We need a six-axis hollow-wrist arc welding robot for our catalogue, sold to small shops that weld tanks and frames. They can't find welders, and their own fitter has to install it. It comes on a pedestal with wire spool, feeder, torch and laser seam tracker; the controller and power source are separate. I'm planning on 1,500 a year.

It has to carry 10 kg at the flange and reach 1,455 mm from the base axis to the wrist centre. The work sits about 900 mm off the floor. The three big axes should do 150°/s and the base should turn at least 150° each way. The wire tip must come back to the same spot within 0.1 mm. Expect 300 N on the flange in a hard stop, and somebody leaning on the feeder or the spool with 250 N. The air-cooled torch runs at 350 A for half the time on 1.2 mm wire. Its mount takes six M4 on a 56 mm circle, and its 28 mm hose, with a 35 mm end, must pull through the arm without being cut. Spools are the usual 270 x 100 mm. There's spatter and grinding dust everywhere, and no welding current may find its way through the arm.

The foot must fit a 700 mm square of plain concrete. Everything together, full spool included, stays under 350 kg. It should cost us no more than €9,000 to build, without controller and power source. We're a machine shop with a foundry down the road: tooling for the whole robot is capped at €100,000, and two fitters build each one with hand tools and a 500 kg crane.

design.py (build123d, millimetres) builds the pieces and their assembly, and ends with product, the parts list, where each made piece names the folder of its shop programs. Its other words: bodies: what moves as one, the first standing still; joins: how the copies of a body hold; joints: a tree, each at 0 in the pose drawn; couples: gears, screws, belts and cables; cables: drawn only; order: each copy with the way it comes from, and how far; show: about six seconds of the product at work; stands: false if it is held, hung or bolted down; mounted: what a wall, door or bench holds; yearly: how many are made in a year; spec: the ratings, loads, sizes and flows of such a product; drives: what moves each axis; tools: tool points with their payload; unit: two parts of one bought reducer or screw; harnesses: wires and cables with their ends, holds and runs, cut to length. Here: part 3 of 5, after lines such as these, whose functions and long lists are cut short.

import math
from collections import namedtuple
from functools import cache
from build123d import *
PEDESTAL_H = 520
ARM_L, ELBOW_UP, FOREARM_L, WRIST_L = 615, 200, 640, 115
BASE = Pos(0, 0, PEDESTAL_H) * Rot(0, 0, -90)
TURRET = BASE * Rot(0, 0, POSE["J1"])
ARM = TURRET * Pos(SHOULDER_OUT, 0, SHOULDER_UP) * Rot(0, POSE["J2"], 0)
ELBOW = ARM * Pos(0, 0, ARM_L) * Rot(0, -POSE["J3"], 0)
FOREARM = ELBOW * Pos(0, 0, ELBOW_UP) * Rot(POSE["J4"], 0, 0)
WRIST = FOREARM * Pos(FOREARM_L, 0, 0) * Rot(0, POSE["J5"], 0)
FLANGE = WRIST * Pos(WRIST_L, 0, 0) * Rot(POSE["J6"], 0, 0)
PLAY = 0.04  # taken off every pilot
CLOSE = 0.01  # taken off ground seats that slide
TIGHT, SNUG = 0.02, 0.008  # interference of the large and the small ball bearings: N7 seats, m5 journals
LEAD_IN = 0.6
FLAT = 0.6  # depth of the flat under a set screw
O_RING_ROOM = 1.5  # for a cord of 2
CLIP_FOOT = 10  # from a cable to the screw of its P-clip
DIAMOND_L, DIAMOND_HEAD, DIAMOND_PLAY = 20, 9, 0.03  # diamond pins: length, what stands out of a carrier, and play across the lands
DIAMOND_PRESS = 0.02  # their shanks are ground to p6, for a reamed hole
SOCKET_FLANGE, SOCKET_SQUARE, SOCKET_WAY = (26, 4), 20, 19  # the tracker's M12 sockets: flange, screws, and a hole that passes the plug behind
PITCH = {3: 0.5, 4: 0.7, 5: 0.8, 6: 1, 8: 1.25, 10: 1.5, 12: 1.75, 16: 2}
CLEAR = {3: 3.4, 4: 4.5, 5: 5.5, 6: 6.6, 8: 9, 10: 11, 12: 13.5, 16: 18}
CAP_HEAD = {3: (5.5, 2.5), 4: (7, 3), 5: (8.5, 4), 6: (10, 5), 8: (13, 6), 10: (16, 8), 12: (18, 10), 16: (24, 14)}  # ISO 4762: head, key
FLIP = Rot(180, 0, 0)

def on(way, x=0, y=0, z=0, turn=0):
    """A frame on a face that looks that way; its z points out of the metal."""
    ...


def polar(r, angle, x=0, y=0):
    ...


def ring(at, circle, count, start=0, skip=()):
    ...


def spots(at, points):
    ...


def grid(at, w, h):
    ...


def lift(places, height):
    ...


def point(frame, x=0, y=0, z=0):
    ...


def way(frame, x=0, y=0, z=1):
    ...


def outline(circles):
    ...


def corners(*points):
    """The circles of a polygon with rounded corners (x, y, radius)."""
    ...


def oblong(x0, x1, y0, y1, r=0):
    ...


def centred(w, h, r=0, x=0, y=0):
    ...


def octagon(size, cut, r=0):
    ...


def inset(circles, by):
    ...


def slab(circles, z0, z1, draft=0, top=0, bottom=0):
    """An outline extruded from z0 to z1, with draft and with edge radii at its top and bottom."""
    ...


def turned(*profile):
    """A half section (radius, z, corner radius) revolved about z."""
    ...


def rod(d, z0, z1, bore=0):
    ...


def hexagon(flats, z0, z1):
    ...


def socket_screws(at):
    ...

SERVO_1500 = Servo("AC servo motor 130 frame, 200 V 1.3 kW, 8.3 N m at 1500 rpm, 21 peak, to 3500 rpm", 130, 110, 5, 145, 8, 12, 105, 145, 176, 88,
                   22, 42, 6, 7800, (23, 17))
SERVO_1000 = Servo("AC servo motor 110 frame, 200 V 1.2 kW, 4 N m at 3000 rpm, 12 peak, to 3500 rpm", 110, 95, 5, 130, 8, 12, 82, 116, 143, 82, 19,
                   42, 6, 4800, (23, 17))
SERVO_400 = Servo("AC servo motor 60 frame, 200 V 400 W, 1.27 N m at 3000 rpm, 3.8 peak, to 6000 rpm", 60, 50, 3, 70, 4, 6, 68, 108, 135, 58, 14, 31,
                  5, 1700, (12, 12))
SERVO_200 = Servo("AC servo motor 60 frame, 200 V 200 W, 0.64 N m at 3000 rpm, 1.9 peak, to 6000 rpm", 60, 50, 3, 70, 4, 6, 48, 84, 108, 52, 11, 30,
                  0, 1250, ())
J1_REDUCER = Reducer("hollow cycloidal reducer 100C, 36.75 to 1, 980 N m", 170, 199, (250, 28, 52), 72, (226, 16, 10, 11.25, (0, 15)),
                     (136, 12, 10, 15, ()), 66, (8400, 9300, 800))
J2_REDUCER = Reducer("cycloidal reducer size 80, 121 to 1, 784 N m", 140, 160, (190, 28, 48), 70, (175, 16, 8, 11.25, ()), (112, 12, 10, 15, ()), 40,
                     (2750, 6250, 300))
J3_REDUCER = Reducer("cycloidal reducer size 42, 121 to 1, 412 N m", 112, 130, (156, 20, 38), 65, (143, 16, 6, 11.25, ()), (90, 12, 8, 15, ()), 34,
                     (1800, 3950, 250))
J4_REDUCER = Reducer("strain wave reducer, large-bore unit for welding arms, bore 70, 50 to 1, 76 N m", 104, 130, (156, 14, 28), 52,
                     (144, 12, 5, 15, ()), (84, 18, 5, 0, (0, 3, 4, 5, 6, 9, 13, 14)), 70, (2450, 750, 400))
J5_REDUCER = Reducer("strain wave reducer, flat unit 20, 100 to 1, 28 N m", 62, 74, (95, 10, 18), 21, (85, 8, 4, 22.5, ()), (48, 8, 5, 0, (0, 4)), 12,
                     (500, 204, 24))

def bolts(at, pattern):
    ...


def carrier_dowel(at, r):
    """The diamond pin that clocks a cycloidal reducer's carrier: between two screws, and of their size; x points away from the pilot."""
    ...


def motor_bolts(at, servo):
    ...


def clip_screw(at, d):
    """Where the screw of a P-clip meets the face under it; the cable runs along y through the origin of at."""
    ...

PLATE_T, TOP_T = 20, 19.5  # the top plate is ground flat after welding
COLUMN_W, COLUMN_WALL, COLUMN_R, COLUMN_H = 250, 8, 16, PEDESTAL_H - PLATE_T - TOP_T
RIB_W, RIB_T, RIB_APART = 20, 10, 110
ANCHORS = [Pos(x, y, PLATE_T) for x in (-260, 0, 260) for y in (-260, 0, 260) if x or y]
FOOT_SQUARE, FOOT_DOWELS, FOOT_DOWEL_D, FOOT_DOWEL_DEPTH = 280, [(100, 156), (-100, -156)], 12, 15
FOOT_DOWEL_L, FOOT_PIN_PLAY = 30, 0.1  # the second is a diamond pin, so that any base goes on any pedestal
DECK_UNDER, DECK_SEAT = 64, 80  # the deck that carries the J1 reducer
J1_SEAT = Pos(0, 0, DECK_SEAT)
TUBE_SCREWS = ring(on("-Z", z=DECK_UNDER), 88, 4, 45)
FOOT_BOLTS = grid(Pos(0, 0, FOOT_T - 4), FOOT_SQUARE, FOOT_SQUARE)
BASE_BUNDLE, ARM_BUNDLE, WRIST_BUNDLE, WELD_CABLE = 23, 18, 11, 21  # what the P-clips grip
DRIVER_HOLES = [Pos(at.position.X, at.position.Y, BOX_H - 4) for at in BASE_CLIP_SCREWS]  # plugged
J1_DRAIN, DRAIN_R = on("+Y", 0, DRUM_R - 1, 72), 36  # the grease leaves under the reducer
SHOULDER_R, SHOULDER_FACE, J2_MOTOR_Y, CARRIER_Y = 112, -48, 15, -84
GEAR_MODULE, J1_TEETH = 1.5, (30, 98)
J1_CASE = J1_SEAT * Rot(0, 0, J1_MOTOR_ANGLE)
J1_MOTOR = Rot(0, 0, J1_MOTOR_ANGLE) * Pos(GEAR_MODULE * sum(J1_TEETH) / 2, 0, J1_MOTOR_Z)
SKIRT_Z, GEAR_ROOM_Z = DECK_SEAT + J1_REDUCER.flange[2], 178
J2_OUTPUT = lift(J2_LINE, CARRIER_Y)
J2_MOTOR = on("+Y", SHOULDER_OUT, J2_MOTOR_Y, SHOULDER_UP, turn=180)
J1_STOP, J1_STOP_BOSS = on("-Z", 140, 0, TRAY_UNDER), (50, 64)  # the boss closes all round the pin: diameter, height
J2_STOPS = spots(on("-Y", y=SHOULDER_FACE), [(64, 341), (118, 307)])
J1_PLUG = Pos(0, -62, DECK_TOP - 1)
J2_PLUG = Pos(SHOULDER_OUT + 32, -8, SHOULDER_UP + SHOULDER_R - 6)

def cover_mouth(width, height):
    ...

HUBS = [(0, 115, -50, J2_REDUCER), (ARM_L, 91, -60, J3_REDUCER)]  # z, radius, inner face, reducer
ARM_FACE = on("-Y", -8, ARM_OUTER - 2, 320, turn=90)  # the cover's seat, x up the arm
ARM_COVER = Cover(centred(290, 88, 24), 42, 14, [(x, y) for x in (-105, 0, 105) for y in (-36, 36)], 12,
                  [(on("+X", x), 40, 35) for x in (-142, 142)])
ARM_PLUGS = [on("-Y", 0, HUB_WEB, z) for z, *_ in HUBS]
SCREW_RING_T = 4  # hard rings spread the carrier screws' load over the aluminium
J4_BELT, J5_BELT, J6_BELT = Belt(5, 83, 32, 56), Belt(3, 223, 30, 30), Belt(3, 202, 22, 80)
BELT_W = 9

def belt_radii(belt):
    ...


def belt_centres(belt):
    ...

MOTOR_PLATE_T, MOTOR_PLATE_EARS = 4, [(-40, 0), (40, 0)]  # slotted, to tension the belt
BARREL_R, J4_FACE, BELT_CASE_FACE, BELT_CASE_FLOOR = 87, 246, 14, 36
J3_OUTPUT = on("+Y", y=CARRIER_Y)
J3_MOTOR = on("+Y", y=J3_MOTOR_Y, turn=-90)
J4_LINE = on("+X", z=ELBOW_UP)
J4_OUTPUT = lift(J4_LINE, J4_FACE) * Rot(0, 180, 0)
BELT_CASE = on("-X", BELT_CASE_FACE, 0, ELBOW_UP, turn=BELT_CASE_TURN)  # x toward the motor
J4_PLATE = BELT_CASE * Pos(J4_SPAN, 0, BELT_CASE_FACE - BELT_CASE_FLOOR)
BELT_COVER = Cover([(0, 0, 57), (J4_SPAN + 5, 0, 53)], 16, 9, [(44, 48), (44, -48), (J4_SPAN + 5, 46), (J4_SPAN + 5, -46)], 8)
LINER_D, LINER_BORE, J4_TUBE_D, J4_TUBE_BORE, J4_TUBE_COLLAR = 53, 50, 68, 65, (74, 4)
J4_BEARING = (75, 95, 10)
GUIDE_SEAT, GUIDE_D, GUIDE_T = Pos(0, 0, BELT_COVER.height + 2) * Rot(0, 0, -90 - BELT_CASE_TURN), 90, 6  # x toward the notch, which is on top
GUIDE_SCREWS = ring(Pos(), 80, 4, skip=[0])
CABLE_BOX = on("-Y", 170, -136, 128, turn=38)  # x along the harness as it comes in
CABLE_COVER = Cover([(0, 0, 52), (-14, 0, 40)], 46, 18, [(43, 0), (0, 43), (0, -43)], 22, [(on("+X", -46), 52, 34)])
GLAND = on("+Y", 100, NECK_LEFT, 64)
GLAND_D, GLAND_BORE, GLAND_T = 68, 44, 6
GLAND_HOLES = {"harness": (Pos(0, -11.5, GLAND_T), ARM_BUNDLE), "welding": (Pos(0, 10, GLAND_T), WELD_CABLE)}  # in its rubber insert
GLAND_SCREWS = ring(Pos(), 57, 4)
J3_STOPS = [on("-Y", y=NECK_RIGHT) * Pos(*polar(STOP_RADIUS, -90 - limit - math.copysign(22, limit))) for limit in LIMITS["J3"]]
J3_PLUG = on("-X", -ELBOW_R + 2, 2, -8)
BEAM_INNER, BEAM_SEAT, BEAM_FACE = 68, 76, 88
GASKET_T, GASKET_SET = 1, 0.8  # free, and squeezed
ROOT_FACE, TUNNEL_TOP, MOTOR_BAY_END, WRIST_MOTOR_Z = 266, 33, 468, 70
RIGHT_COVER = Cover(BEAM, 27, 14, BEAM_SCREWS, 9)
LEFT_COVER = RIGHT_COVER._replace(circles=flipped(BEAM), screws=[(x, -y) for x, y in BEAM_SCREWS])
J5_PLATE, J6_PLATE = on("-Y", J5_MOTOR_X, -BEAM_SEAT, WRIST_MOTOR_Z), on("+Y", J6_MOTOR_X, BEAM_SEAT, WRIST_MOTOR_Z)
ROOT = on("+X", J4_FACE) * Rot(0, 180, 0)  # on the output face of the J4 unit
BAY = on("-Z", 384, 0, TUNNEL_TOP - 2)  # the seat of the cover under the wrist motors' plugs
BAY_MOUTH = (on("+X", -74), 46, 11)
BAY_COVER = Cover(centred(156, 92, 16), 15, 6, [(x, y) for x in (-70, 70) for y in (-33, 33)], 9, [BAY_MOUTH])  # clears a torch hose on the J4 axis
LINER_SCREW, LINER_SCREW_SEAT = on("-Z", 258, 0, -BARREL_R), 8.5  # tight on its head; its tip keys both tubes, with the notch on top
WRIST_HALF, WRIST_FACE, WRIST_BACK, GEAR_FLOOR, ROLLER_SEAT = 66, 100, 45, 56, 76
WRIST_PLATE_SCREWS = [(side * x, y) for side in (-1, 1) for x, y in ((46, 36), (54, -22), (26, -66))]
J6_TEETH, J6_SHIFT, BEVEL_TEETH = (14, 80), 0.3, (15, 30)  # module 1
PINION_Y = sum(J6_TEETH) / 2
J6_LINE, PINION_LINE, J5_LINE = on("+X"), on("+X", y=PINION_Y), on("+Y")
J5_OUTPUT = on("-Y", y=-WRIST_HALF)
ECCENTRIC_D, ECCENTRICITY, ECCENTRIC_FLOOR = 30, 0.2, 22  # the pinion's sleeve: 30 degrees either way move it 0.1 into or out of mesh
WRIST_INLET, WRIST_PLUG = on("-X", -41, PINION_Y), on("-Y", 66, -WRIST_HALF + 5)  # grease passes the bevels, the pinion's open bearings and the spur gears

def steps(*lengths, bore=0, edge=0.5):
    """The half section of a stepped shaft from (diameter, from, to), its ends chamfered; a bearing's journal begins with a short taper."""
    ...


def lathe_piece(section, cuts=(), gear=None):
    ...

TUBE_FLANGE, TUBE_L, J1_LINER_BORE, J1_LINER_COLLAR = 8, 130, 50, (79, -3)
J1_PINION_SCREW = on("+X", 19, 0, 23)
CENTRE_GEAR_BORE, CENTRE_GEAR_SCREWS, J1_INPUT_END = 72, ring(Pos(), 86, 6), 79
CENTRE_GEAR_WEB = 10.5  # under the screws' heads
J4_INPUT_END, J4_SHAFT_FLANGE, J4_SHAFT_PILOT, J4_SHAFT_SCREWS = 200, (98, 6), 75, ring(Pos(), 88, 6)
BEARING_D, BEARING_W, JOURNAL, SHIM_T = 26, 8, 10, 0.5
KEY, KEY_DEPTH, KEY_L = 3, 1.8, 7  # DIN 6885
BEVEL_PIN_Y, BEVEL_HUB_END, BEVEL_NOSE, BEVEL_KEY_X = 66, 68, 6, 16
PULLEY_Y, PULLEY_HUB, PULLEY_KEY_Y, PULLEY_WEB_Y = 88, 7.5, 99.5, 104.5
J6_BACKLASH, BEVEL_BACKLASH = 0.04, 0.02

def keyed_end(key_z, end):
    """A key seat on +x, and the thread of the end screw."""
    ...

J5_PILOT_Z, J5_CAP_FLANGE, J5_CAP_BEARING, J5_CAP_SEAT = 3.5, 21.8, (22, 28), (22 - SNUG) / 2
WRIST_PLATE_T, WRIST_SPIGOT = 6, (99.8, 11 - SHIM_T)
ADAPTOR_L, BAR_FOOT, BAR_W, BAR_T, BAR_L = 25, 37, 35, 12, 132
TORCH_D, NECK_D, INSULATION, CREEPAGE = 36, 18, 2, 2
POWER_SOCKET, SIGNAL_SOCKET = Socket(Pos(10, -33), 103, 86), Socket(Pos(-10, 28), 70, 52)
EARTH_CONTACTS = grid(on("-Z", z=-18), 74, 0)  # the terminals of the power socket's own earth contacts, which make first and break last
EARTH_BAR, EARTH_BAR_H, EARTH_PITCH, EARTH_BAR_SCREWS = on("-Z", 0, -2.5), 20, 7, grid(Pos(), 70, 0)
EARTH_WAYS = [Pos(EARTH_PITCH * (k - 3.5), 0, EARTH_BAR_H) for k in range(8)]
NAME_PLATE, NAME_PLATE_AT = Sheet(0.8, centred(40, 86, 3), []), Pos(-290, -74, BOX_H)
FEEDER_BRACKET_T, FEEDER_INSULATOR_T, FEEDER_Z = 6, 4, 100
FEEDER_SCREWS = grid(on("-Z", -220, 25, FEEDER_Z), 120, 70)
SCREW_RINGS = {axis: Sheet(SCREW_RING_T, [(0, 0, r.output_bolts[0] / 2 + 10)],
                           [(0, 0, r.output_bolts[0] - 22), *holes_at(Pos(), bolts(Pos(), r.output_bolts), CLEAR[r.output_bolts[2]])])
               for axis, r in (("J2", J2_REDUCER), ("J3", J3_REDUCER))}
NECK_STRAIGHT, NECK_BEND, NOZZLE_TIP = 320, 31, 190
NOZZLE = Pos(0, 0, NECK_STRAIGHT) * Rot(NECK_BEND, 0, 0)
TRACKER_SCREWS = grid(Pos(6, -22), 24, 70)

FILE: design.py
# ================================================================ bought: fasteners, seals, bearings
def cap_screw(d, length, button=False):
    head, key = CAP_HEAD[d]
    with BuildPart() as screw:
        top = 0.55 * d if button else d
        crown = [(0.95 * d, 0), (0.95 * d, 0.1 * d), (0.75 * d, 0.38 * d),
                 (0.45 * d, top)] if button else [(head / 2, 0), (head / 2, 0.9 * d), (head / 2 - 0.1 * d, top)]
        add(turned((0, -length), (d / 2 - 0.4, -length), (d / 2, 0.4 - length), (d / 2, 0), *crown, (0, top)))
        add(hexagon(0.62 * d if button else key, 0.45 * top, top), mode=Mode.SUBTRACT)
    return screw.part


def washer_screw(length):
    """M5 with a captive washer; its origin is under the washer."""
    return stack(Pos(0, 0, 1) * cap_screw(5, length), rod(10, 0, 1))


def screw_plug(d, collar, length):
    return stack(rod(d, -length, 0), rod(collar, 0, 4), less=[hexagon(d // 4 + 3, -1, 4)])


def set_screw(d, length):
    with BuildPart() as screw:
        add(turned(*steps((d, -length, 0), edge=0.3)))
        add(hexagon(d / 2, -0.4 * length, 0), mode=Mode.SUBTRACT)
    return screw.part


def diamond_pin(d, head=DIAMOND_HEAD, length=DIAMOND_L, play=DIAMOND_PLAY):
    """A round shank, and under it a head that is relieved to two lands on y, each a fifth of the diameter wide."""
    r, land, waist = d / 2, d / 10, d / 3
    with BuildPart() as pin:
        add(turned(*steps((d - play, 0, head), (d + DIAMOND_PRESS, head, length), edge=LEAD_IN)))
        with BuildSketch():
            with PolarLocations(0, 2):
                Polygon((land, -r), (r + 1, -r), (r + 1, r), (land, r), (waist, 0), align=None)
        extrude(amount=head, mode=Mode.SUBTRACT)
    return pin.part


def nut(d, flats, height):
    with BuildPart() as part:
        add(hexagon(flats, 0, height))
        Hole(d / 2)
    return part.part


def lock_nut(d, flats, height, overall):
    return stack(nut(d, flats, height), turned((d / 2, height), (0.47 * flats, height), (0.4 * flats, overall), (d / 2, overall)))


def stack(*bodies, less=()):
    with BuildPart() as part:
        for body in bodies:
            add(body)
        if less:
            add(list(less), mode=Mode.SUBTRACT)
    return part.part


def o_ring(bore, cord=2):
    with BuildPart() as part:
        Torus((bore + cord) / 2, cord / 2)
    return part.part


def o_ring_groove(d, z):
    return rod(d + 1, z - 1.4, z + 1.4, d - 3)


def lip_seal(d, outside, width):
    r, rim = d / 2, outside / 2 + 0.1  # the rubber case is oversize
    return turned((r + 1, 0), (rim, 0), (rim, width), (rim - 1.5, width), (rim - 1.5, 2), (r + 2.4, 2), (r + 2.4, width - 0.5),
                  (r + 1.4, width - 0.5), (r - 0.1, 0.7 * width), (r + 1, 2))


def bearing_ring(bore, outside, width):
    return turned(*steps((outside, 0, width), bore=bore, edge=0.2))


def ball_row(circle, ball, z):
    """The balls of a floating bearing, which keep its outer ring on its inner one."""
    return Pos(0, 0, z) * o_ring(circle - ball, ball)


def inner_spacer(bearings):
    return turned(*steps((14, 0, bearings[1] - bearings[0] - BEARING_W), bore=JOURNAL + 0.05, edge=0.4))


def p_clip(d):
    foot = clip_screw(Pos(), d)
    return stack(on("+Y") * rod(d + 6, -7.5, 7.5, d),
                 foot * slab(corners((-d / 2 - CLIP_FOOT, -7), (7, -7, 5), (7, 7, 5), (-d / 2 - CLIP_FOOT, 7)), 0, 2), less=[foot * rod(6.4, -1, 3)])

def female(places, d, depth, pitch=None):
    return [{"male": False, "d": d, "pitch": pitch or PITCH[d], "from": point(at), "to": point(at, z=-depth)} for at in places]


def male(d, length, pitch=None, at=Pos()):
    return [{"male": True, "d": d, "pitch": pitch or PITCH[d], "from": point(at), "to": point(at, z=-length)}]


def bores(places, d, depth):
    return [at * rod(d, -depth, 0.1) for at in places]


# ================================================================ bought: servo motors, shaft toward -z from the flange
def socket_mouths(s):
    """Power and encoder socket, on the motor's +x side."""
    power, encoder = (s.frame / 2 + 16, s.cap / 2 + 14) if s.frame > 100 else (s.frame / 2 + 1, s.frame / 2 + 1)
    turn = 0 if s.plugs else 90
    return on("+X", power, 0, (s.stator + s.brake) / 2, turn), on("+X", encoder, 0, (s.brake + s.length) / 2 - 1, turn)


def servo_stator(s):
    with BuildPart() as motor:
        extrude(outline(octagon(s.frame, 0.09 * s.frame, 0.04 * s.frame)), amount=s.flange)
        extrude(outline(octagon(s.frame - 2, 0.13 * s.frame, 0.05 * s.frame)), amount=s.stator)
        add(turned(*steps((s.pilot - PLAY, -s.pilot_h, 1))))
        add([at * rod(CAP_HEAD[s.screw][0] + 3, s.flange, s.stator) for at in motor_bolts(Pos(), s)], mode=Mode.SUBTRACT)
        with Locations(*motor_bolts(Pos(), s)):
            Hole(CLEAR[s.screw] / 2)
        add(rod(s.shaft + 0.2, -10, s.stator), mode=Mode.SUBTRACT)
        add(rod(0.55 * s.frame + 1, s.flange + 5, s.stator - 7), mode=Mode.SUBTRACT)
        if s.frame > 100:
            add(o_ring_groove(s.pilot, -2), mode=Mode.SUBTRACT)
    return motor.part


def shaft_flat(d, z0, z1):
    return slab(oblong(d / 2 - FLAT, d, -d, d), z0, z1)


def servo_rotor(s):
    with BuildPart() as rotor:
        add(turned(*steps((s.shaft - PLAY, -s.shaft_l, s.flange + 5.3), (0.55 * s.frame, s.flange + 5.3, s.stator - 7.3),
                          (s.shaft - PLAY, s.stator - 7.3, s.brake + 8))))
        if s.key:
            add(slab(oblong(0, s.shaft / 2 + 0.4 * s.key, PLAY - s.key / 2, s.key / 2 - PLAY), 2 - s.shaft_l, -13))
        else:
            add(shaft_flat(s.shaft, -s.shaft_l, -8), mode=Mode.SUBTRACT)
        if s.frame > 100:
            add(bores([on("-Z", z=-s.shaft_l)], 6, 14), mode=Mode.SUBTRACT)
    return rotor.part


def motor_socket(s, k):
    """Shell and mouth of the power (0) or encoder (1) socket."""
    at = socket_mouths(s)[k]
    if s.plugs:
        return at * rod(s.plugs[k] + 3, -22, 0), at * rod(s.plugs[k], -12, 1, s.plugs[k] - 7)
    return at * slab(centred(15, 10, 1), -9, 0), at * slab(centred(12, 7.4), -6.5, 1)


PLUGS = {23: (26, 60), 17: (20, 48), 12: (18, 40)}  # by thread: diameter, length


def plug_outlet(d, angled):
    across, length = PLUGS[d]
    return on("+X", length - across, 0, across) if angled else Pos(0, 0, length)


def round_plug(d, angled=False):
    across, length = PLUGS[d]
    tail = length - across if angled else length - 14
    with BuildPart() as plug:
        add([rod(d, -10, 0, d - 6.8), turned(*steps((across + 2, 0, 14)))])
        add(plug_outlet(d, angled) * turned((0, -tail), (across / 2 - 2, -tail), (across / 2 - 2, -6), (across / 2 - 4, 0), (0, 0)))
        if angled:
            add(turned((0, 14), (across / 2, 14), (across / 2, 1.5 * across + 2, 3), (0, 1.5 * across + 2)))
    return plug.part


def servo_brake(s):
    shell, mouth = motor_socket(s, 0)
    return stack(slab(octagon(s.frame, 0.15 * s.frame, 0.06 * s.frame), s.stator, s.brake, top=0.04 * s.frame), shell,
                 less=[mouth, rod(s.shaft + 0.2, 0, s.length), *(at * rod(CAP_HEAD[s.screw][0] + 3, 0, s.length) for at in motor_bolts(Pos(), s))])


def servo_encoder(s):
    shell, mouth = motor_socket(s, 1)
    if s.frame > 100:  # a round cap on a screwed flange
        cap = turned((0, s.brake), (s.cap / 2 + 8, s.brake), (s.cap / 2 + 8, s.brake + 3, 1), (s.cap / 2, s.brake + 3), (s.cap / 2 - 2, s.length, 6), (0, s.length))
        screws = ring(Pos(0, 0, s.brake + 3), s.cap + 8, 4, 45)
    else:
        cap, screws = slab(octagon(s.cap, 0.3 * s.cap, 6), s.brake, s.length, top=3), ring(Pos(0, 0, s.length - 1), s.cap - 14, 2, 45)
    return stack(cap, shell, *(at * cap_screw(3, 2, button=True) for at in screws), less=[mouth, rod(s.shaft + 0.2, 0, s.brake + 9)])


# ================================================================ bought: reducers, whose teeth and bearings lie inside the unit
STRAIN_WAVE_OUTPUT = {J4_REDUCER: 22, J5_REDUCER: 9.5}  # thickness of the output ring


def output_threads(r):
    d = r.output_bolts[2]
    return [at * FLIP for at in bolts(Pos(), r.output_bolts)], d, min(18, STRAIN_WAVE_OUTPUT.get(r, 20) - 1)


def reducer_case(r):
    flange, z0, z1 = r.flange
    start, end = {J4_REDUCER: (4, r.length), J5_REDUCER: (2, r.length)}.get(r, (6, r.length - 3))
    with BuildPart() as case:
        add(turned(*steps((r.body - PLAY, start, z0), (flange, z0, z1), (r.body - PLAY, z1, end))))
        with Locations(*bolts(Pos(), r.case_bolts)):
            Hole(CLEAR[r.case_bolts[2]] / 2)
        add(rod(r.output + 0.2, 0, STRAIN_WAVE_OUTPUT.get(r, r.length) + 0.3), mode=Mode.SUBTRACT)
        if r is J4_REDUCER:
            add([rod(77, 0, r.length), rod(J4_SHAFT_FLANGE[0] + 2, 35.7, r.length)], mode=Mode.SUBTRACT)
        elif r is J5_REDUCER:
            Hole(r.bore / 2)
        else:
            add([rod(r.output + 10.2, z0 - 0.1, z1 + 0.1), o_ring_groove(r.body, z1 + 8)], mode=Mode.SUBTRACT)
    return case.part


def reducer_output(r):
    _, z0, z1 = r.flange
    d = r.output - PLAY
    with BuildPart() as output:
        if r is J4_REDUCER:
            add(turned(*steps((d, 0, STRAIN_WAVE_OUTPUT[r]), bore=r.bore)))
            add(rod(77, 4, r.length), mode=Mode.SUBTRACT)
        elif r is J5_REDUCER:
            add(turned(*steps((30 - PLAY, -3, 0), (d, 0, STRAIN_WAVE_OUTPUT[r]))))
            add([rod(13, J5_PILOT_Z, r.length), rod(10, J5_PILOT_Z - 1, r.length)], mode=Mode.SUBTRACT)
        else:
            add(turned(*steps((d, 0, z0), (r.output + 10, z0, z1), (d, z1, r.length), bore=r.bore)))
            add(carrier_dowel(Pos(), r) * rod(r.output_bolts[2], -1, 11), mode=Mode.SUBTRACT)
        if r is J1_REDUCER:
            add([rod(84.2, 39.7, r.length), rod(94.2, 39.7, 52.1)], mode=Mode.SUBTRACT)
        add(bores(*output_threads(r)), mode=Mode.SUBTRACT)
    return output.part


J1_INPUT_THREADS = lift(CENTRE_GEAR_SCREWS, J1_INPUT_END), 5, 6.5
J4_INPUT_THREADS = lift(J4_SHAFT_SCREWS, J4_FACE - J4_INPUT_END), 4, 8
INPUT_GEAR_NOSE = {J2_REDUCER: 30, J3_REDUCER: 40}


def input_sleeve():
    return stack(turned(*steps((94, 39.8, 52), (84, 52, 72.5), (100, 72.5, J1_INPUT_END), (CENTRE_GEAR_BORE - PLAY, J1_INPUT_END, 85), bore=64)),
                 less=bores(*J1_INPUT_THREADS))


def wave_generator():
    end = J4_FACE - J4_INPUT_END
    return stack(turned(*steps((76, 4.5, end - 10), (J4_SHAFT_FLANGE[0], end - 10, end), bore=J4_REDUCER.bore)),
                 less=[rod(J4_SHAFT_PILOT, end - 2.5, end + 1), *bores(*J4_INPUT_THREADS)])


def input_stub():
    end, (z0, z1) = PULLEY_WEB_Y - 0.5 - WRIST_HALF, J5_CAP_BEARING
    return lathe_piece(steps((6, J5_PILOT_Z, J5_PILOT_Z + 5), (8, J5_PILOT_Z + 5, 10), (J5_REDUCER.bore - 0.2, 10, z0), (JOURNAL + SNUG, z0, z1), (JOURNAL - CLOSE, z1, end)),
                       keyed_end(PULLEY_KEY_Y - WRIST_HALF, Pos(0, 0, end)))


def input_gear(r, s):
    """Supplied with the reducer and bored for the motor; its origin is the end of the motor's shaft."""
    nose = INPUT_GEAR_NOSE[r]
    return stack(turned(*steps((r.bore - 1, -nose, 30), bore=CLEAR[6])),
                 less=[rod(s.shaft, 0, 31), slab(oblong(0, s.shaft / 2 + 2.8, -s.key / 2, s.key / 2), 0, 31)])


# ================================================================ bought: belts, pulleys, bevel gears
# by pitch: back and land of the belt from its pitch line, half a tooth, then depth, mouth, floor and corner of a pulley's groove
HTD = {3: (0.8, 0.381, [(0.45, 1.1), (0.85, 0.6), (0.98, 0)], (1.28, 2, 1.84, 0.88)),
       5: (1.17, 0.572, [(0.75, 1.85), (1.4, 1), (1.6, 0)], (2.16, 3.25, 3.05, 1.48))}
PULLEY_RIM, PULLEY_FACE = 1.2, 10.3
PULLEY_HUBS = {22: 21, 30: 21, 32: 32, 56: 87}  # teeth: hub diameter


def belt_run(belt):
    """Lean of the straight runs, and their length."""
    (r1, r2), span = belt_radii(belt), belt_centres(belt)
    lean = math.asin((r1 - r2) / span)
    return lean, span * math.cos(lean)


def belt_point(belt, s, h):
    """The point s along the loop, clockwise from the top of the driver, and h outside the pitch line."""
    (r1, r2), span, (a, run) = belt_radii(belt), belt_centres(belt), belt_run(belt)
    for x, r, start, wrap, far in ((0, r1, math.pi / 2 - a, math.pi - 2 * a, (span, r2)), (span, r2, a - math.pi / 2, math.tau, (0, r1))):
        if s < run:
            return x + (r + h) * math.cos(start) + s * math.sin(start), (r + h) * math.sin(start) - s * math.cos(start)
        if s < run + far[1] * wrap:
            return polar(far[1] + h, math.degrees(start - (s - run) / far[1]), far[0])
        s -= run + far[1] * wrap


def timing_belt(belt):
    back, land, tooth, _ = HTD[belt.pitch]
    (r1, r2), flanks = belt_radii(belt), [(-u, h) for u, h in tooth[::-1]] + tooth
    inside = Wire.make_polygon([belt_point(belt, (k + 0.5) * belt.pitch + u, -land - h) for k in range(belt.teeth) for u, h in flanks])
    with BuildPart() as part:
        extrude(Face(outline([(0, 0, r1 + back), (belt_centres(belt), 0, r2 + back)]).outer_wire(), [inside]), amount=BELT_W, dir=(0, 0, 1), clean=False)
    return part.part


def belt_drive(belt, driver, driven):
    """Places of the driving pulley, the driven pulley and the belt, from the frames of the two hubs' ends."""
    toward = (driver.inverse() * driven).position
    frame, (lean, run) = driver * Rot(0, 0, math.degrees(math.atan2(toward.Y, toward.X))), belt_run(belt)
    turns = [90 - math.degrees(lean + (belt.pitch / 2 - s) / r) for s, r in zip((0, run), belt_radii(belt))]
    return frame * Rot(0, 0, turns[0]), frame * Pos(belt_centres(belt),
                                                    0) * Rot(0, 0, turns[1] % (360 / belt.driven) + 360 / belt.driven * (belt.driven // 4)), lift(frame, PULLEY_HUB + PULLEY_RIM + (PULLEY_FACE - BELT_W) / 2)


def pulley_screws(diameter, flat=0):
    return [Rot(0, 0, turn) * on("+X", diameter / 2 - sunk, 0, PULLEY_HUB / 2) for turn, sunk in ((0, flat), (90, 0))]


def keyway(z0, z1):
    return slab(oblong(0, JOURNAL / 2 + 1.4, -KEY / 2, KEY / 2), z0, z1)


def toothed_pulley(pitch, teeth, bore, hub, start=0):
    _, land, _, (depth, mouth, floor, corner) = HTD[pitch]
    r, top = teeth * pitch / math.tau - land, PULLEY_HUB + PULLEY_RIM + PULLEY_FACE
    groove = slab(corners((r + 0.3, mouth / 2), (r - depth, floor / 2, corner), (r - depth, -floor / 2, corner), (r + 0.3, -mouth / 2)),
                  top - PULLEY_FACE, top)
    with BuildPart() as pulley:
        add(turned(*steps((hub, start, PULLEY_HUB), (2 * r + 5, PULLEY_HUB, top - PULLEY_FACE), (2 * r, top - PULLEY_FACE, top),
                          (2 * r + 5, top, top + PULLEY_RIM), bore=bore, edge=0.3)))
        add([Rot(0, 0, 360 * k / teeth) * groove for k in range(teeth)], mode=Mode.SUBTRACT)
    return pulley.part


def timing_pulley(pitch, teeth, bore, key=0):
    hub = PULLEY_HUBS[teeth]
    slot = [slab(oblong(-bore / 2 - 2.3, 0, -key / 2, key / 2), 0, 30)] if key else []
    return stack(toothed_pulley(pitch, teeth, bore, hub), less=[*bores(pulley_screws(hub), 4, (hub - bore) / 2 + 1), *slot])


def hubless_pulley(belt, start, key_angle=0):
    """Keyed, and counterbored for the end screw; a short boss meets the bearing's inner ring at start."""
    return stack(toothed_pulley(belt.pitch, belt.driven, JOURNAL, 13.5, start - PULLEY_Y),
                 less=[Rot(0, 0, key_angle) * keyway(0, 30), rod(15, PULLEY_WEB_Y - PULLEY_Y, 30)])


def bevel_gear(teeth, mate, hub, end, bore, face=5):
    """Module 1, for shafts at a right angle; the apex of the pitch cone is the origin."""
    cone, distance = math.atan2(teeth, mate), math.hypot(teeth, mate) / 2
    pitch, toe = teeth / 2 / math.cos(cone), 1 - face / distance
    at = lambda h, scale: ((teeth / 2 + h * math.cos(cone)) * scale, (mate / 2 - h * math.sin(cone)) * scale)
    involute = lambda r: math.tan(a := math.acos(min(1, pitch * math.cos(math.radians(20)) / r))) - a
    flank = [(h, (pitch + h) * ((math.pi / 2 - BEVEL_BACKLASH / 2) / (2 * pitch) + involute(pitch) - involute(pitch + h))) for h in (-1.4, -0.5, 0.25, 1)]
    rim = [*flank, *((h, -w) for h, w in flank[::-1])]
    tooth = Solid.make_loft([Wire.make_polygon([(at(h, s)[0], w * s, at(h, s)[1]) for h, w in rim]) for s in (toe + 0.01, 0.99)], ruled=True)
    heel, nose = at(-1.25, 1), at(-1.25, toe)
    with BuildPart() as gear:
        add(turned((bore / 2, nose[1]), nose, heel, (heel[0] - 0.5, heel[1] + 2), (hub / 2, heel[1] + 2), (hub / 2, end), (bore / 2, end)))
        add([Rot(0, 0, 360 * k / teeth) * tooth for k in range(teeth)])
    return gear.part


def bevel_wheel():
    return stack(bevel_gear(*BEVEL_TEETH[::-1], 18, ECCENTRIC_FLOOR - SHIM_T, JOURNAL), rod(15, BEVEL_NOSE, 10, JOURNAL), less=[keyway(0, 30)])


# ================================================================ bought: sockets and welding equipment
def gland_insert():
    return stack(turned(*steps((GLAND_BORE + 2.4, 0, 2 * GLAND_T), edge=1.5)), less=[at * rod(d, -10, 10) for at, d in GLAND_HOLES.values()])


def bay_grommet():
    """The wrist's cables turn in its slot."""
    _, width, height = BAY_MOUTH
    return stack(slab(inset(cover_mouth(width, height), -0.1), -4, 2),
                 less=[slab(oblong(-30, 30, -20, 0), -5, 5), slab([(x, 5, 3) for x in (-13, 13)], -5, 5)])


def conduit_boot():
    return turned((11.8, 0), (18, 0), (17, 70), (11, BOOT_L), (9, BOOT_L), (9, BOOT_GRIP), (11.8, BOOT_GRIP))


def heavy_duty_socket(s):
    return stack(slab(centred(s.screws_apart + 11, 44, 4), 0, 4), slab(centred(s.screws_apart - 10, 42, 5), 0, 28),
                 slab(centred(s.window - 2, 33, 3), -14, 0),
                 less=[slab(centred(s.screws_apart - 16, 36, 3), 12, 29), *bores(grid(Pos(0, 0, 4), s.screws_apart, 32), CLEAR[4], 5)])


def power_socket():
    return stack(heavy_duty_socket(POWER_SOCKET), *(at * slab(centred(7, 10, 1), -5, 0) for at in EARTH_CONTACTS))


def earth_bar():
    """A brass bar on two feet, with a clamping screw for each wire."""
    length = len(EARTH_WAYS) * EARTH_PITCH + 4
    return stack(slab(centred(length, 9), EARTH_BAR_H - 8, EARTH_BAR_H), *(at * slab(centred(2, 9), 0, EARTH_BAR_H) for at in grid(Pos(), length - 2, 0)),
                 *(at * slab(centred(12, 9), 0, 2) for at in EARTH_BAR_SCREWS), *(at * on("-Y", z=-4) * rod(5, 4, 8) for at in EARTH_WAYS),
                 less=[*bores(EARTH_WAYS, 4.5, 7), *bores(lift(EARTH_BAR_SCREWS, 2), CLEAR[4], 3)])


def tracker_socket():
    size, t = SOCKET_FLANGE
    return stack(rod(16, -9, 14), slab(centred(size, size, 3), 0, t), less=[rod(12, t, 15, 8), *bores(socket_screws(Pos(0, 0, t)), CLEAR[3], t + 1)])


def bulkhead(d, collar, outside, inside, bore=0):
    """A panel fitting with its collar on the outside of the connector plate."""
    return turned(*steps((d, -inside, 0), (collar, 0, outside), bore=bore))


FEEDER_SIDE = corners((-346, 126, 6), (-62, 114, 6), (-40, 290, 6), (-56, 304, 6), (-310, 308, 6), (-326, 296, 6))
FEEDER_RIGHT, FEEDER_SPLIT, FEEDER_LEFT = -40, 56, 110
FEEDER_LATCH, TORCH_OUTLET = on("+Y", -202, FEEDER_LEFT, 166, turn=5), on("+X", -30, -7, ELBOW_UP - 3)
FEEDER_BACK = -345
FEEDER_CLAMP, FEEDER_SOCKET, FEEDER_GAS = on("-Z", FEEDER_BACK - WELD_CABLE / 2 - 3, 40, 180), on("-Z", -332, 2, FEEDER_Z), on("-Z", -328, -24, FEEDER_Z)
FEEDER_WELD_CLIP = on("-X", *point(FEEDER_CLAMP, z=60), turn=180)  # takes the hanging loop's pull and swing off the terminal
FEEDER_CLIP_SCREW = clip_screw(FEEDER_WELD_CLIP, WELD_CABLE)
FEEDER_INLET, BOOT_L, BOOT_GRIP = on("-X", -372, 0, ELBOW_UP), 140, 20


def feeder_case():
    return on("-Y") * slab(inset(FEEDER_SIDE, 3), -FEEDER_SPLIT - 28, -FEEDER_RIGHT)


def feeder_latch():
    return stack(*(FEEDER_LATCH * body for body in (slab(centred(20, 46, 3), -6, 1), rod(8, -34, -5), slab(centred(10, 30, 3), -37, -33))),
                 less=[FEEDER_LATCH * slab(centred(12, 20, 2, 0, 8), -3, 2)])


def wire_feeder():
    return stack(feeder_case(), FEEDER_CLAMP * slab(oblong(-13, 26, -13, 13, 4), -32, 0),
                 slab(oblong(-306, -72, FEEDER_RIGHT + 2, 102, 6), FEEDER_Z, 112), slab(oblong(FEEDER_BACK, -76, -34, 52, 6), 108, 132),
                 TORCH_OUTLET * rod(32, -30, 0), FEEDER_INLET * rod(24, -42, 0), FEEDER_SOCKET * rod(22, -12, 0, 17), FEEDER_SOCKET * rod(10, -12, 0),
                 FEEDER_GAS * rod(12, -12, 0, 6), less=[feeder_latch(), *bores([*FEEDER_SCREWS, FEEDER_CLIP_SCREW], 6, 14)])


def feeder_cover():
    with BuildPart() as cover:
        add(on("-Y") * slab(FEEDER_SIDE, -FEEDER_LEFT, -FEEDER_SPLIT, bottom=3))
        add(on("+X") * slab(corners((FEEDER_LEFT - 22, 314), (FEEDER_LEFT + 2, 290), (FEEDER_LEFT + 2, 314)), -400, 0), mode=Mode.SUBTRACT)
        add([feeder_case(), feeder_latch(), FEEDER_LATCH * slab(centred(20, 46, 3), -6, 1)], mode=Mode.SUBTRACT)
    return cover.part


SPOOL_D, SPOOL_W, SPOOL_BORE, SPOOL_CORE, SPOOL_START = 270, 100, 52, 136, 12  # spool D270 to EN ISO 544


def wire_spool():
    r, core = SPOOL_D / 2, SPOOL_CORE / 2
    with BuildPart() as spool:
        add(turned((SPOOL_BORE / 2, 0), (r, 0), (r, 6), (core, 6), (core, SPOOL_W - 6), (r, SPOOL_W - 6), (r, SPOOL_W), (r - 3, SPOOL_W),
                   (r - 3, SPOOL_W - 3), (core, SPOOL_W - 3),
                   (core, SPOOL_W), (core - 3, SPOOL_W), (core - 3, 50), (30, 50), (30, SPOOL_W - 4), (SPOOL_BORE / 2, SPOOL_W - 4)))
        with BuildSketch(Plane.XY.offset(SPOOL_W - 3)):
            with PolarLocations((r + core - 3) / 2, 20):
                Rectangle(r - core - 1, 2)
        extrude(amount=2.5)
    return spool.part


def star_nut():
    return stack(turned((0, 0), (43, 0), (41, 16, 3), (22, 16), (20, 22, 2), (0, 22)),
                 less=[rod(SPOOL_BORE - 0.4, -1, 10), *(at * rod(24, -1, 30) for at in ring(Pos(), 94, 8))])


SWITCH_SOCKET = on("+Y", 0, 29, 147, turn=90)  # x toward the wrist


def torch_body():
    """Its shoulder meets the clamp's sleeve; the collision switch's socket stands ahead of the clamp."""
    shoulder = BAR_L + CREEPAGE
    return stack(turned((0, 98), (TORCH_D / 2, 98), (TORCH_D / 2, shoulder), (20, shoulder), (20, shoulder + 4, 1), (TORCH_D / 2, shoulder + 4),
                        (TORCH_D / 2, 161, 3), (12, 168), (0, 168)),
                 SWITCH_SOCKET * rod(15, -16, 0), Rot(0, 0, -25) * on("+X", TORCH_D / 2 - 0.5, 0, 155) * cap_screw(4, 4, button=True),
                 less=[SWITCH_SOCKET * rod(12, -12, 1, 5)])


def torch_neck(radius=120):
    with BuildPart() as neck:
        with BuildLine():
            FilletPolyline((0, 0, 168), (0, 0, NECK_STRAIGHT), lift(NOZZLE, 66).position, radius=radius)
        with BuildSketch(Plane.XY.offset(168)):
            Circle(NECK_D / 2)
        sweep()
        add(turned((0, 168), (17, 168, 2), (17, 194), (NECK_D / 2 + 1, 202), (0, 202)))  # union nut
    return neck.part


def gas_nozzle():
    return stack(turned((0, 74), (12.5, 74), (12.5, 160), (9.5, NOZZLE_TIP), (8, NOZZLE_TIP), (10, 150), (4, 150), (3, NOZZLE_TIP - 2), (0, NOZZLE_TIP - 2)),
                 less=[rod(26, z, z + 1, 23.6) for z in (92, 126)])  # seams of holder and cup


TRACKER_PLUG, TRACKER_PLUG_L = on("-Y", 9, -84, 70), 28


def seam_tracker():
    with BuildPart() as case:
        add(on("+X", -13) * slab(corners((-82, 0, 3), (24, 0, 3), (24, 68, 3), (34, 82, 3), (34, 112, 3), (-64, 112, 3), (-82, 94, 3)), 0, 44, top=2,
                                 bottom=2))
        add([TRACKER_PLUG * rod(24, -5, 0), Pos(0, -45, 112) * rod(9, -1, 1.5)])  # socket and button
        add(on("-Y", -4, -82, 87) * stack(hexagon(9, -1, 4), rod(7, 0, 14, 3)))  # nipple for cooling air
        add([at * rod(5.5, -1, 1, 4.6) for at in spots(on("+X", 31), [(y, z) for y in (-74, 16) for z in (8, 88)])], mode=Mode.SUBTRACT)  # sunk screws of the lid
        add(TRACKER_PLUG * rod(17, -12, 1, 10), mode=Mode.SUBTRACT)
        add([on("+Y", 9, 24, 36) * slab(centred(26, 40, 3), -2, 1), *bores([at * FLIP for at in TRACKER_SCREWS], 4, 9)], mode=Mode.SUBTRACT)  # window of laser and camera
    return case.part


# ================================================================ parts list: what each piece is, and where its copies sit on which body
PIECES, PLACES, BODIES = {}, {}, {"base": []}
LINKS = {"base": BASE, "turret": TURRET, "lower arm": ARM, "elbow": ELBOW, "forearm": FOREARM, "wrist": WRIST, "flange": FLANGE}
CARRIED = {"J1 input": "turret", "J1 rotor": "turret", "J2 rotor": "turret", "spool": "turret", "J3 rotor": "elbow", "J4 input": "elbow",
           "J4 rotor": "elbow",
           "J5 input": "forearm", "J5 rotor": "forearm", "J6 rotor": "forearm", "J6 input": "wrist", "J6 pinion": "wrist"}
YELLOW, BLACK, PRIMER = "#ecd21c paint", "black paint", "#6b3028 paint"


def piece(name, entry, *groups):
    """groups: a body, then its places in the frame of the link that carries it; and so on."""
    PIECES[name] = entry if "bought" in entry else {"folder": name.lower().replace(" ", "_"), **entry}
    PLACES[name] = []
    for body, places in zip(groups[::2], groups[1::2]):
        for at in places if isinstance(places, list) else [places]:
            PLACES[name].append(LINKS[CARRIED.get(body, body)] * at)
            BODIES.setdefault(body, []).append(f"{name}-{len(PLACES[name])}")


def made(material, finish):
    return {"material": material, "finish": finish}


def unit(name, finish, grams, material="alloy steel", **more):
    return {"bought": name, "material": material, "finish": finish, "grams": round(grams, 1), **more}


def standard(name, finish="blackened steel"):
    return {"bought": name, "finish": finish}


def within(frame, places):
    return [frame * at for at in places]


def copies(name, shape):
    return [at * shape for at in PLACES[name]]


FLOOR = BASE.inverse()
IRON, ALLOY, PEDESTAL, BRACKET = made("ductile iron",
                                      YELLOW), made("aluminium A356", YELLOW), made("mild steel S235", PRIMER), made("structural steel S355", BLACK)
SHAFT, HARD, MOUNT = made("steel C45", "blackened steel"), made("case-hardening steel 16MnCr5", "steel"), made("aluminium 6061-T6", "aluminium")
TOUGH, INSULATOR = made("alloy steel 42CrMo4", "blackened steel"), made("phenolic laminate", "black plastic")
ACETAL = made("acetal (POM)", "black plastic")

# pedestal
piece("Floor plate", PEDESTAL, "base", FLOOR)
piece("Column", PEDESTAL, "base", lift(FLOOR, PLATE_T))
piece("Column rib", PEDESTAL, "base", [at for k in range(4)
                                       for at in grid(FLOOR * Rot(0, 0, 90 * k) * Pos((COLUMN_W + RIB_W) / 2, 0, PLATE_T), 0, RIB_APART)])
piece("Top plate", PEDESTAL, "base", lift(FLOOR, PEDESTAL_H - TOP_T))
# the anchors go on 80 into the concrete
piece("Floor anchor", unit("wedge anchor M12 with nut and washer", "zinc steel", 55), "base", within(FLOOR, ANCHORS))

# links and covers; the foundry solution treats and ages the four aluminium links to T6
piece("Base", IRON, "base", Pos())
piece("Turret", IRON, "turret", Pos())
piece("Lower arm", ALLOY, "lower arm", Pos())
piece("Arm cover", ALLOY, "lower arm", ARM_FACE)
piece("Elbow housing", ALLOY, "elbow", Pos())
piece("Belt cover", ALLOY, "elbow", BELT_CASE)
piece("Cable cover", ALLOY, "elbow", CABLE_BOX)
piece("Gland plate", ACETAL, "elbow", GLAND)
piece("Gland insert", unit("split sealing insert 44, for two cables", "black rubber", 17, "rubber NBR"), "elbow", GLAND)
piece("Forearm", ALLOY, "forearm", Pos())
RIGHT_BEAM, LEFT_BEAM = on("-Y", y=-BEAM_FACE - GASKET_SET), on("+Y", y=BEAM_FACE + GASKET_SET)
WRIST_PLATE_AT, GASKET_SINK = lift(J6_LINE, WRIST_FACE), (GASKET_SET - GASKET_T) / 2
piece("Right forearm cover", ALLOY, "forearm", RIGHT_BEAM)
piece("Left forearm cover", ALLOY, "forearm", LEFT_BEAM)
piece("Cover gasket", made("rubber NBR", "black rubber"), "forearm", lift([on("-Y", y=-BEAM_FACE), on("-Y", y=BEAM_FACE + GASKET_SET)], GASKET_SINK))
piece("Bay cover", ALLOY, "forearm", lift(BAY, GASKET_SET))
piece("Bay gasket", made("rubber NBR", "black rubber"), "forearm", lift(BAY, GASKET_SINK))
piece("Bay grommet", unit("split cable entry grommet for flat cables, 32 x 6", "black rubber", 2.5, "rubber NBR"), "forearm", lift(BAY, GASKET_SET) * BAY_MOUTH[0])
piece("Bay cover screw", standard("ISO4762 M4x16"), "forearm", spots(lift(BAY, GASKET_SET + BAY_COVER.seat), BAY_COVER.screws))
piece("Wrist housing", ALLOY, "wrist", Pos())
piece("Wrist plate", made("aluminium 6061-T6", BLACK), "wrist", WRIST_PLATE_AT)
piece("Name plate", made("aluminium 5052-H32", "aluminium"), "base", NAME_PLATE_AT)
piece("Foot bolt", standard("ISO4762 M16x35"), "base", FOOT_BOLTS)
piece("Foot dowel", standard("ISO2338 12x30", "steel"), "base", Pos(*FOOT_DOWELS[0], -FOOT_DOWEL_DEPTH))
FOOT_DIAGONAL, FOOT_PIN_HEAD = Rot(0, 0, math.degrees(math.atan2(*FOOT_DOWELS[0][::-1]))), FOOT_DOWEL_L - FOOT_DOWEL_DEPTH  # the lands stand across the line to the dowel
piece("Foot diamond pin", unit("diamond locating pin 12 x 30, hardened and ground", "steel", 20.6), "base", Pos(*FOOT_DOWELS[1], FOOT_PIN_HEAD) * FOOT_DIAGONAL * FLIP)
piece("Arm cover screw", standard("ISO4762 M4x20"), "lower arm", spots(lift(ARM_FACE, ARM_COVER.seat), ARM_COVER.screws))
piece("Belt cover screw", standard("ISO4762 M4x16"), "elbow", spots(lift(BELT_CASE, BELT_COVER.seat), BELT_COVER.screws))
piece("Cable cover screw", standard("ISO4762 M4x30"), "elbow", spots(lift(CABLE_BOX, CABLE_COVER.seat), CABLE_COVER.screws))
piece("Gland screw", standard("ISO7380 M4x12", "zinc steel"), "elbow", within(lift(GLAND, GLAND_T), GLAND_SCREWS))
piece("Forearm cover screw", standard("ISO4762 M4x20"),
      "forearm", [at for side, cover in ((RIGHT_BEAM, RIGHT_COVER), (LEFT_BEAM, LEFT_COVER)) for at in spots(lift(side, cover.seat), cover.screws)])
piece("Wrist plate screw", standard("ISO7380 M4x16"), "wrist", spots(lift(WRIST_PLATE_AT, WRIST_PLATE_T), WRIST_PLATE_SCREWS))

# motors: stator, rotor, spring brake and absolute encoder of each
J4_MOTOR = J4_PLATE * FLIP * Rot(0, 0, -90)
J5_MOTOR, J6_MOTOR = J5_PLATE * FLIP * Rot(0, 0, 90), J6_PLATE * FLIP * Rot(0, 0, -90)
J4_DRIVER, J4_DRIVEN, J4_LOOP = belt_drive(J4_BELT, lift(J4_PLATE, SERVO_400.shaft_l) * FLIP, lift(J4_LINE, 5))
J5_DRIVER, J5_DRIVEN, J5_LOOP = belt_drive(J5_BELT, lift(J5_PLATE, PULLEY_Y - BEAM_SEAT), Pos(FOREARM_L, -PULLEY_Y, 0))
J6_DRIVER, J6_DRIVEN, J6_LOOP = belt_drive(J6_BELT, lift(J6_PLATE, PULLEY_Y - BEAM_SEAT), Pos(FOREARM_L, PULLEY_Y, 0))
BEVEL_PINION_AT = lift(J5_LINE, PINION_Y) * Rot(0, 0, 180 / BEVEL_TEETH[0])
J6_DRIVEN = min((WRIST.inverse() * FOREARM * J6_DRIVEN * Rot(0, 0, 360 * k / J6_BELT.driven) for k in range(J6_BELT.driven)),
                key=lambda at: math.dist(way(at, 1, 0, 0), way(BEVEL_PINION_AT, 1, 0, 0)))  # the groove nearest to the shaft's key
J6_KEY_ANGLE = (J6_DRIVEN.inverse() * BEVEL_PINION_AT).orientation.Z
MOTORS = {"Main": (SERVO_1500, "turret", {"J1 rotor": (J1_MOTOR * Rot(0, 0, 90), J1_MOTOR), "J2 rotor": (J2_MOTOR, J2_MOTOR)}),
          "J3": (SERVO_1000, "elbow", {"J3 rotor": (J3_MOTOR, J3_MOTOR)}),
          "J4": (SERVO_400, "elbow", {"J4 rotor": (J4_MOTOR, lift(J4_DRIVER, SERVO_400.shaft_l) * Rot(0, 0, 180))}),
          "Wrist": (SERVO_200, "forearm", {"J5 rotor": (J5_MOTOR, lift(J5_DRIVER, BEAM_SEAT - PULLEY_Y) * FLIP),
                                           "J6 rotor": (J6_MOTOR, lift(J6_DRIVER, BEAM_SEAT - PULLEY_Y) * FLIP)})}
for size, (servo, link, rotors) in MOTORS.items():
    sold_as, cases = servo.name + ", with 24 V brake and absolute encoder", [case for case, _ in rotors.values()]
    end_thread = female([on("-Z", z=-servo.shaft_l)], 6, 14) if servo.frame > 100 else []
    power_thread, signal_thread = [female([mouth], d, 12, 1) for mouth, d in zip(socket_mouths(servo), servo.plugs)] or ([], [])
    piece(f"{size} motor stator", unit(sold_as, BLACK if servo.frame > 100 else "aluminium", 0.58 * servo.grams), link, cases)
    piece(f"{size} motor rotor", unit(sold_as, "steel", 0.2 * servo.grams, threads=end_thread),
          *(v for body, (_, at) in rotors.items() for v in (body, at)))
    piece(f"{size} motor brake", unit(sold_as, BLACK, 0.18 * servo.grams, threads=power_thread), link, cases)
    piece(f"{size} motor encoder", unit(sold_as, "black plastic", 0.04 * servo.grams, threads=signal_thread), link, cases)
piece("Motor screw", standard("ISO4762 M8x25"), "turret", motor_bolts(lift(J1_MOTOR, 12), SERVO_1500) + motor_bolts(lift(J2_MOTOR, 12), SERVO_1500),
      "elbow", motor_bolts(lift(J3_MOTOR, 12), SERVO_1000))
MAIN_CASES, (MAIN_POWER, MAIN_SIGNAL), (J3_POWER, J3_SIGNAL) = [case for case, _ in MOTORS["Main"][2].values()], socket_mouths(SERVO_1500), socket_mouths(SERVO_1000)
piece("Main motor plug", unit("M23 plug, 6 pins, 630 V 28 A", "black plastic", 90, "zinc", threads=male(23, 10, 1)),
      "turret", [case * MAIN_POWER for case in MAIN_CASES])
piece("Main encoder plug", unit("M17 screened plug, 7 pins", "black plastic", 40, "zinc", threads=male(17, 10, 1)),
      "turret", [case * MAIN_SIGNAL for case in MAIN_CASES])

piece("J3 motor plug", unit("M23 angled plug, 6 pins, 630 V 28 A", "black plastic", 100, "zinc", threads=male(23, 10, 1)),
      "elbow", J3_MOTOR * J3_POWER)
piece("J3 encoder plug", unit("M17 screened angled plug, 7 pins", "black plastic", 45, "zinc", threads=male(17, 10, 1)),
      "elbow", J3_MOTOR * J3_SIGNAL)
J4_POWER, J4_SIGNAL = within(J4_MOTOR, socket_mouths(SERVO_400))
piece("J4 motor plug", unit("M12 power plug, M-coded, 6 pins, 630 V 8 A, IP67", "black plastic", 25, "zinc", threads=male(12, 10, 1)), "elbow", J4_POWER)
piece("J4 encoder plug", unit("M12 screened plug, A-coded, 8 pins, IP67", "black plastic", 25, "zinc", threads=male(12, 10, 1)), "elbow", J4_SIGNAL)
piece("Main motor O ring", standard("ORING 107x2", "black rubber"), "turret", lift([J1_MOTOR, J2_MOTOR], -2))
piece("J3 motor O ring", standard("ORING 92x2", "black rubber"), "elbow", lift(J3_MOTOR, -2))
piece("Motor plate", made("mild steel S235", "zinc steel"), "elbow", J4_PLATE, "forearm", [J5_PLATE, J6_PLATE])
piece("Small motor screw", standard("ISO4762 M4x10"), "elbow", motor_bolts(lift(J4_MOTOR, 6), SERVO_400),
      "forearm", [at for motor in (J5_MOTOR, J6_MOTOR) for at in motor_bolts(lift(motor, 6), SERVO_200)])
piece("Tension screw", standard("ISO4762 M5x12"), "elbow", spots(lift(J4_PLATE, MOTOR_PLATE_T), MOTOR_PLATE_EARS),
      "forearm", [at for plate in (J5_PLATE, J6_PLATE) for at in spots(lift(plate, MOTOR_PLATE_T), MOTOR_PLATE_EARS)])

# reducers: case on the link that carries the motor, output on the other
REDUCERS = {"J1": (J1_REDUCER, "turret", J1_CASE, "base", J1_SEAT), "J2": (J2_REDUCER, "turret", J2_OUTPUT, "lower arm", on("+Y", y=CARRIER_Y)),
            "J3": (J3_REDUCER, "elbow", J3_OUTPUT, "lower arm", on("+Y", 0, CARRIER_Y, ARM_L)), "J4": (J4_REDUCER, "elbow", J4_OUTPUT, "forearm", ROOT),
            "J5": (J5_REDUCER, "forearm", Pos(FOREARM_L, 0, 0) * J5_OUTPUT, "wrist", J5_OUTPUT)}
for axis, (reducer, case_link, case_at, output_link, output_at) in REDUCERS.items():
    piece(f"{axis} reducer case", unit(reducer.name, "blackened steel", reducer.grams[0]), case_link, case_at)
    piece(f"{axis} reducer output", unit(reducer.name, "steel", reducer.grams[1], threads=female(*output_threads(reducer))), output_link, output_at)

# J1
J1_SLEEVE = J1_CASE * Rot(0, 0, 180 / J1_TEETH[1])
piece("J1 reducer input", unit(J1_REDUCER.name, "steel", J1_REDUCER.grams[2], threads=female(*J1_INPUT_THREADS)), "J1 input", J1_SLEEVE)
piece("J1 centre gear", HARD, "J1 input", lift(J1_SLEEVE, J1_INPUT_END))
piece("Centre gear screw", standard("ISO4762 M5x16"), "J1 input", within(lift(J1_SLEEVE, J1_INPUT_END + CENTRE_GEAR_WEB), CENTRE_GEAR_SCREWS))
piece("J1 pinion", HARD, "J1 rotor", lift(J1_MOTOR, -SERVO_1500.shaft_l))
piece("Pinion set screw", standard("ISO4026 M6x6"), "J1 rotor", lift(J1_MOTOR, -SERVO_1500.shaft_l) * lift(J1_PINION_SCREW, 0.4))
piece("J1 case screw", standard("ISO4762 M10x40"), "turret", [at * FLIP for at in bolts(lift(J1_CASE, J1_REDUCER.flange[1]), J1_REDUCER.case_bolts)])
piece("J1 output screw", standard("ISO4762 M10x30"), "base", bolts(on("-Z", z=DECK_UNDER), J1_REDUCER.output_bolts))
piece("J1 O ring", standard("ORING 196x2", "black rubber"), "turret", lift(J1_CASE, J1_REDUCER.flange[2] + 8))
piece("J1 carrier O ring", standard("ORING 80x2", "black rubber"), "base", lift(J1_SEAT, -O_RING_ROOM / 2))
piece("Face O ring", standard("ORING 60x2", "black rubber"), "base", on("-Z", z=DECK_UNDER + O_RING_ROOM / 2),
      "lower arm", [on("+Y", 0, CARRIER_Y - O_RING_ROOM / 2, z) for z, *_ in HUBS])
piece("J1 cable tube", SHAFT, "base", Pos(0, 0, DECK_UNDER))
piece("J1 liner", ACETAL, "base", Pos(0, 0, DECK_UNDER))
piece("Tube washer", unit("large washer 5.3 x 15 x 1.2 to ISO 7093", "zinc steel", 1.5), "base", lift(TUBE_SCREWS, TUBE_FLANGE))
piece("Tube screw", standard("ISO7380 M5x16"), "base", lift(TUBE_SCREWS, TUBE_FLANGE + 1.2))
piece("J1 lip seal", unit("rotary shaft seal 60 x 80 x 8, type A, nbr", "black rubber", 39, "rubber NBR"), "turret", on("-Z", z=GEAR_ROOM_Z + 8))

# J2 and J3
piece("J2 reducer input", unit(J2_REDUCER.name, "steel", J2_REDUCER.grams[2]), "J2 rotor", lift(J2_MOTOR, -SERVO_1500.shaft_l))
piece("J3 reducer input", unit(J3_REDUCER.name, "steel", J3_REDUCER.grams[2]), "J3 rotor", lift(J3_MOTOR, -SERVO_1000.shaft_l))
piece("J2 input screw", standard("ISO4762 M6x40"), "J2 rotor", lift(J2_MOTOR, -SERVO_1500.shaft_l - INPUT_GEAR_NOSE[J2_REDUCER]) * FLIP)
piece("J3 input screw", standard("ISO4762 M6x50"), "J3 rotor", lift(J3_MOTOR, -SERVO_1000.shaft_l - INPUT_GEAR_NOSE[J3_REDUCER]) * FLIP)
piece("J2 case screw", standard("ISO4762 M8x35"), "turret", bolts(lift(J2_OUTPUT, J2_REDUCER.flange[1]) * FLIP, J2_REDUCER.case_bolts))
piece("J3 case screw", standard("ISO4762 M6x30"), "elbow", bolts(lift(J3_OUTPUT, J3_REDUCER.flange[1]) * FLIP, J3_REDUCER.case_bolts))
for axis, at in zip(SCREW_RINGS, ARM_PLUGS):
    pattern = REDUCERS[axis][0].output_bolts
    piece(f"{axis} screw ring", made("wear steel 450 HB", "blackened steel"), "lower arm", at)
    piece(f"{axis} output screw", standard(f"ISO4762 M{pattern[2]}x40"), "lower arm", bolts(lift(at, SCREW_RING_T), pattern))
# The pilot alone centres each carrier: the pin is pressed in with its lands along the screw circle, so that it only clocks it.
J1_DOWEL, J2_DOWEL, J3_DOWEL = [lift(carrier_dowel(REDUCERS[axis][4], REDUCERS[axis][0]), -DIAMOND_HEAD) for axis in ("J1", "J2", "J3")]
piece("Carrier dowel", unit("diamond locating pin 10 x 20, hardened and ground", "steel", 9.8), "base", J1_DOWEL, "lower arm", J2_DOWEL)
piece("J3 carrier dowel", unit("diamond locating pin 8 x 20, hardened and ground", "steel", 6.3), "lower arm", J3_DOWEL)
piece("J2 O ring", standard("ORING 157x2", "black rubber"), "turret", lift(J2_OUTPUT, J2_REDUCER.flange[2] + 8))
piece("J3 O ring", standard("ORING 127x2", "black rubber"), "elbow", lift(J3_OUTPUT, J3_REDUCER.flange[2] + 8))
# hard stops, just past each range
piece("J1 stop pin", TOUGH, "turret", J1_STOP)
piece("J2 stop pin", TOUGH, "turret", J2_STOPS)
piece("J3 stop pin", TOUGH, "elbow", J3_STOPS)
piece("J2 buffer", unit("polyurethane tube 22 x 32, 95 Shore A, cut 45 long", "black rubber", 23, "TPU"), "turret", J2_STOPS)
piece("J3 buffer", unit("polyurethane tube 22 x 32, 95 Shore A, cut 16 long", "black rubber", 8, "TPU"), "elbow", J3_STOPS)
piece("Grease plug", unit("screw plug DIN908 M10x1 with captive sealing ring", "zinc steel", 8, threads=male(10, 7, 1)),
      "turret", [J1_PLUG, J2_PLUG], "lower arm", ARM_PLUGS, "elbow", J3_PLUG, "wrist", [WRIST_PLUG, WRIST_INLET])
piece("Base plug", unit("screw plug DIN908 M14x1.5 with captive sealing ring", "zinc steel", 18, threads=male(14, 9, 1.5)), "base", [J1_DRAIN, *DRIVER_HOLES])

# J4
piece("J4 reducer input", unit(J4_REDUCER.name, "steel", J4_REDUCER.grams[2], threads=female(*J4_INPUT_THREADS)), "J4 input", J4_OUTPUT)
piece("J4 drive shaft", SHAFT, "J4 input", J4_LINE)
piece("Drive shaft screw", standard("ISO4762 M4x12"), "J4 input", [lift(J4_LINE, J4_INPUT_END - J4_SHAFT_FLANGE[1]) * at * FLIP for at in J4_SHAFT_SCREWS])
piece("J4 bearing outer ring", unit("ball bearing 6815-2RS, 75 x 95 x 10", "steel", 92), "elbow", lift(J4_LINE, BELT_CASE_FLOOR))
piece("J4 bearing inner ring", unit("ball bearing 6815-2RS, 75 x 95 x 10", "steel", 55), "J4 input", lift(J4_LINE, BELT_CASE_FLOOR))
piece("J4 case screw", standard("ISO4762 M5x25"), "elbow", bolts(lift(J4_LINE, J4_FACE - J4_REDUCER.flange[1]), J4_REDUCER.case_bolts))
piece("J4 output screw", unit("cap screw M5x30 with captive hard washer", "blackened steel", 6, threads=male(5, 29)),
      "forearm", [at * FLIP for at in bolts(lift(ROOT, J4_FACE - ROOT_FACE), J4_REDUCER.output_bolts)])
piece("J4 cable tube", ACETAL, "forearm", on("+X"))
piece("Liner O ring", standard("ORING 68x2", "black rubber"), "forearm", on("+X", J4_FACE + J4_TUBE_COLLAR[1] + O_RING_ROOM / 2))
piece("J4 liner", ACETAL, "forearm", on("+X"))
piece("Liner screw", standard("ISO4762 M6x50"), "forearm", lift(LINER_SCREW, -LINER_SCREW_SEAT))
piece("Liner guide", ACETAL, "elbow", BELT_CASE * GUIDE_SEAT)
piece("Liner guide screw", standard("ISO7380 M4x12"), "elbow", within(BELT_CASE * lift(GUIDE_SEAT, GUIDE_T), GUIDE_SCREWS))

# belts and pulleys
PULLEYS = {"J4 motor pulley": (J4_BELT.pitch, J4_BELT.driver, SERVO_400.shaft, {"J4 rotor": J4_DRIVER}),
           "J4 shaft pulley": (J4_BELT.pitch, J4_BELT.driven, J4_BEARING[0], {"J4 input": J4_DRIVEN}),
           "J5 pulley": (J5_BELT.pitch, J5_BELT.driver, SERVO_200.shaft, {"J5 rotor": J5_DRIVER}),
           "J6 motor pulley": (J6_BELT.pitch, J6_BELT.driver, SERVO_200.shaft, {"J6 rotor": J6_DRIVER})}
for name, (pitch, teeth, bore, shafts) in PULLEYS.items():
    threads = female(pulley_screws(PULLEY_HUBS[teeth]), 4, (PULLEY_HUBS[teeth] - bore) / 2)
    piece(name, unit(f"timing pulley HTD {pitch}M, {teeth} teeth, 9 mm belt, bore {bore}", "aluminium",
                     0.03 * ((teeth * pitch / math.pi) ** 2 - bore ** 2), "aluminium 6061", threads=threads),
          *(v for shaft in shafts.items() for v in shaft))
piece("Pulley set screw", standard("ISO4026 M4x5"),
      *(v for _, _, bore, shafts in PULLEYS.values() for body, at in shafts.items()
        for v in (body, within(at, pulley_screws(bore + 10 - PLAY, 0 if body.startswith("J4") else FLAT - PLAY)))))
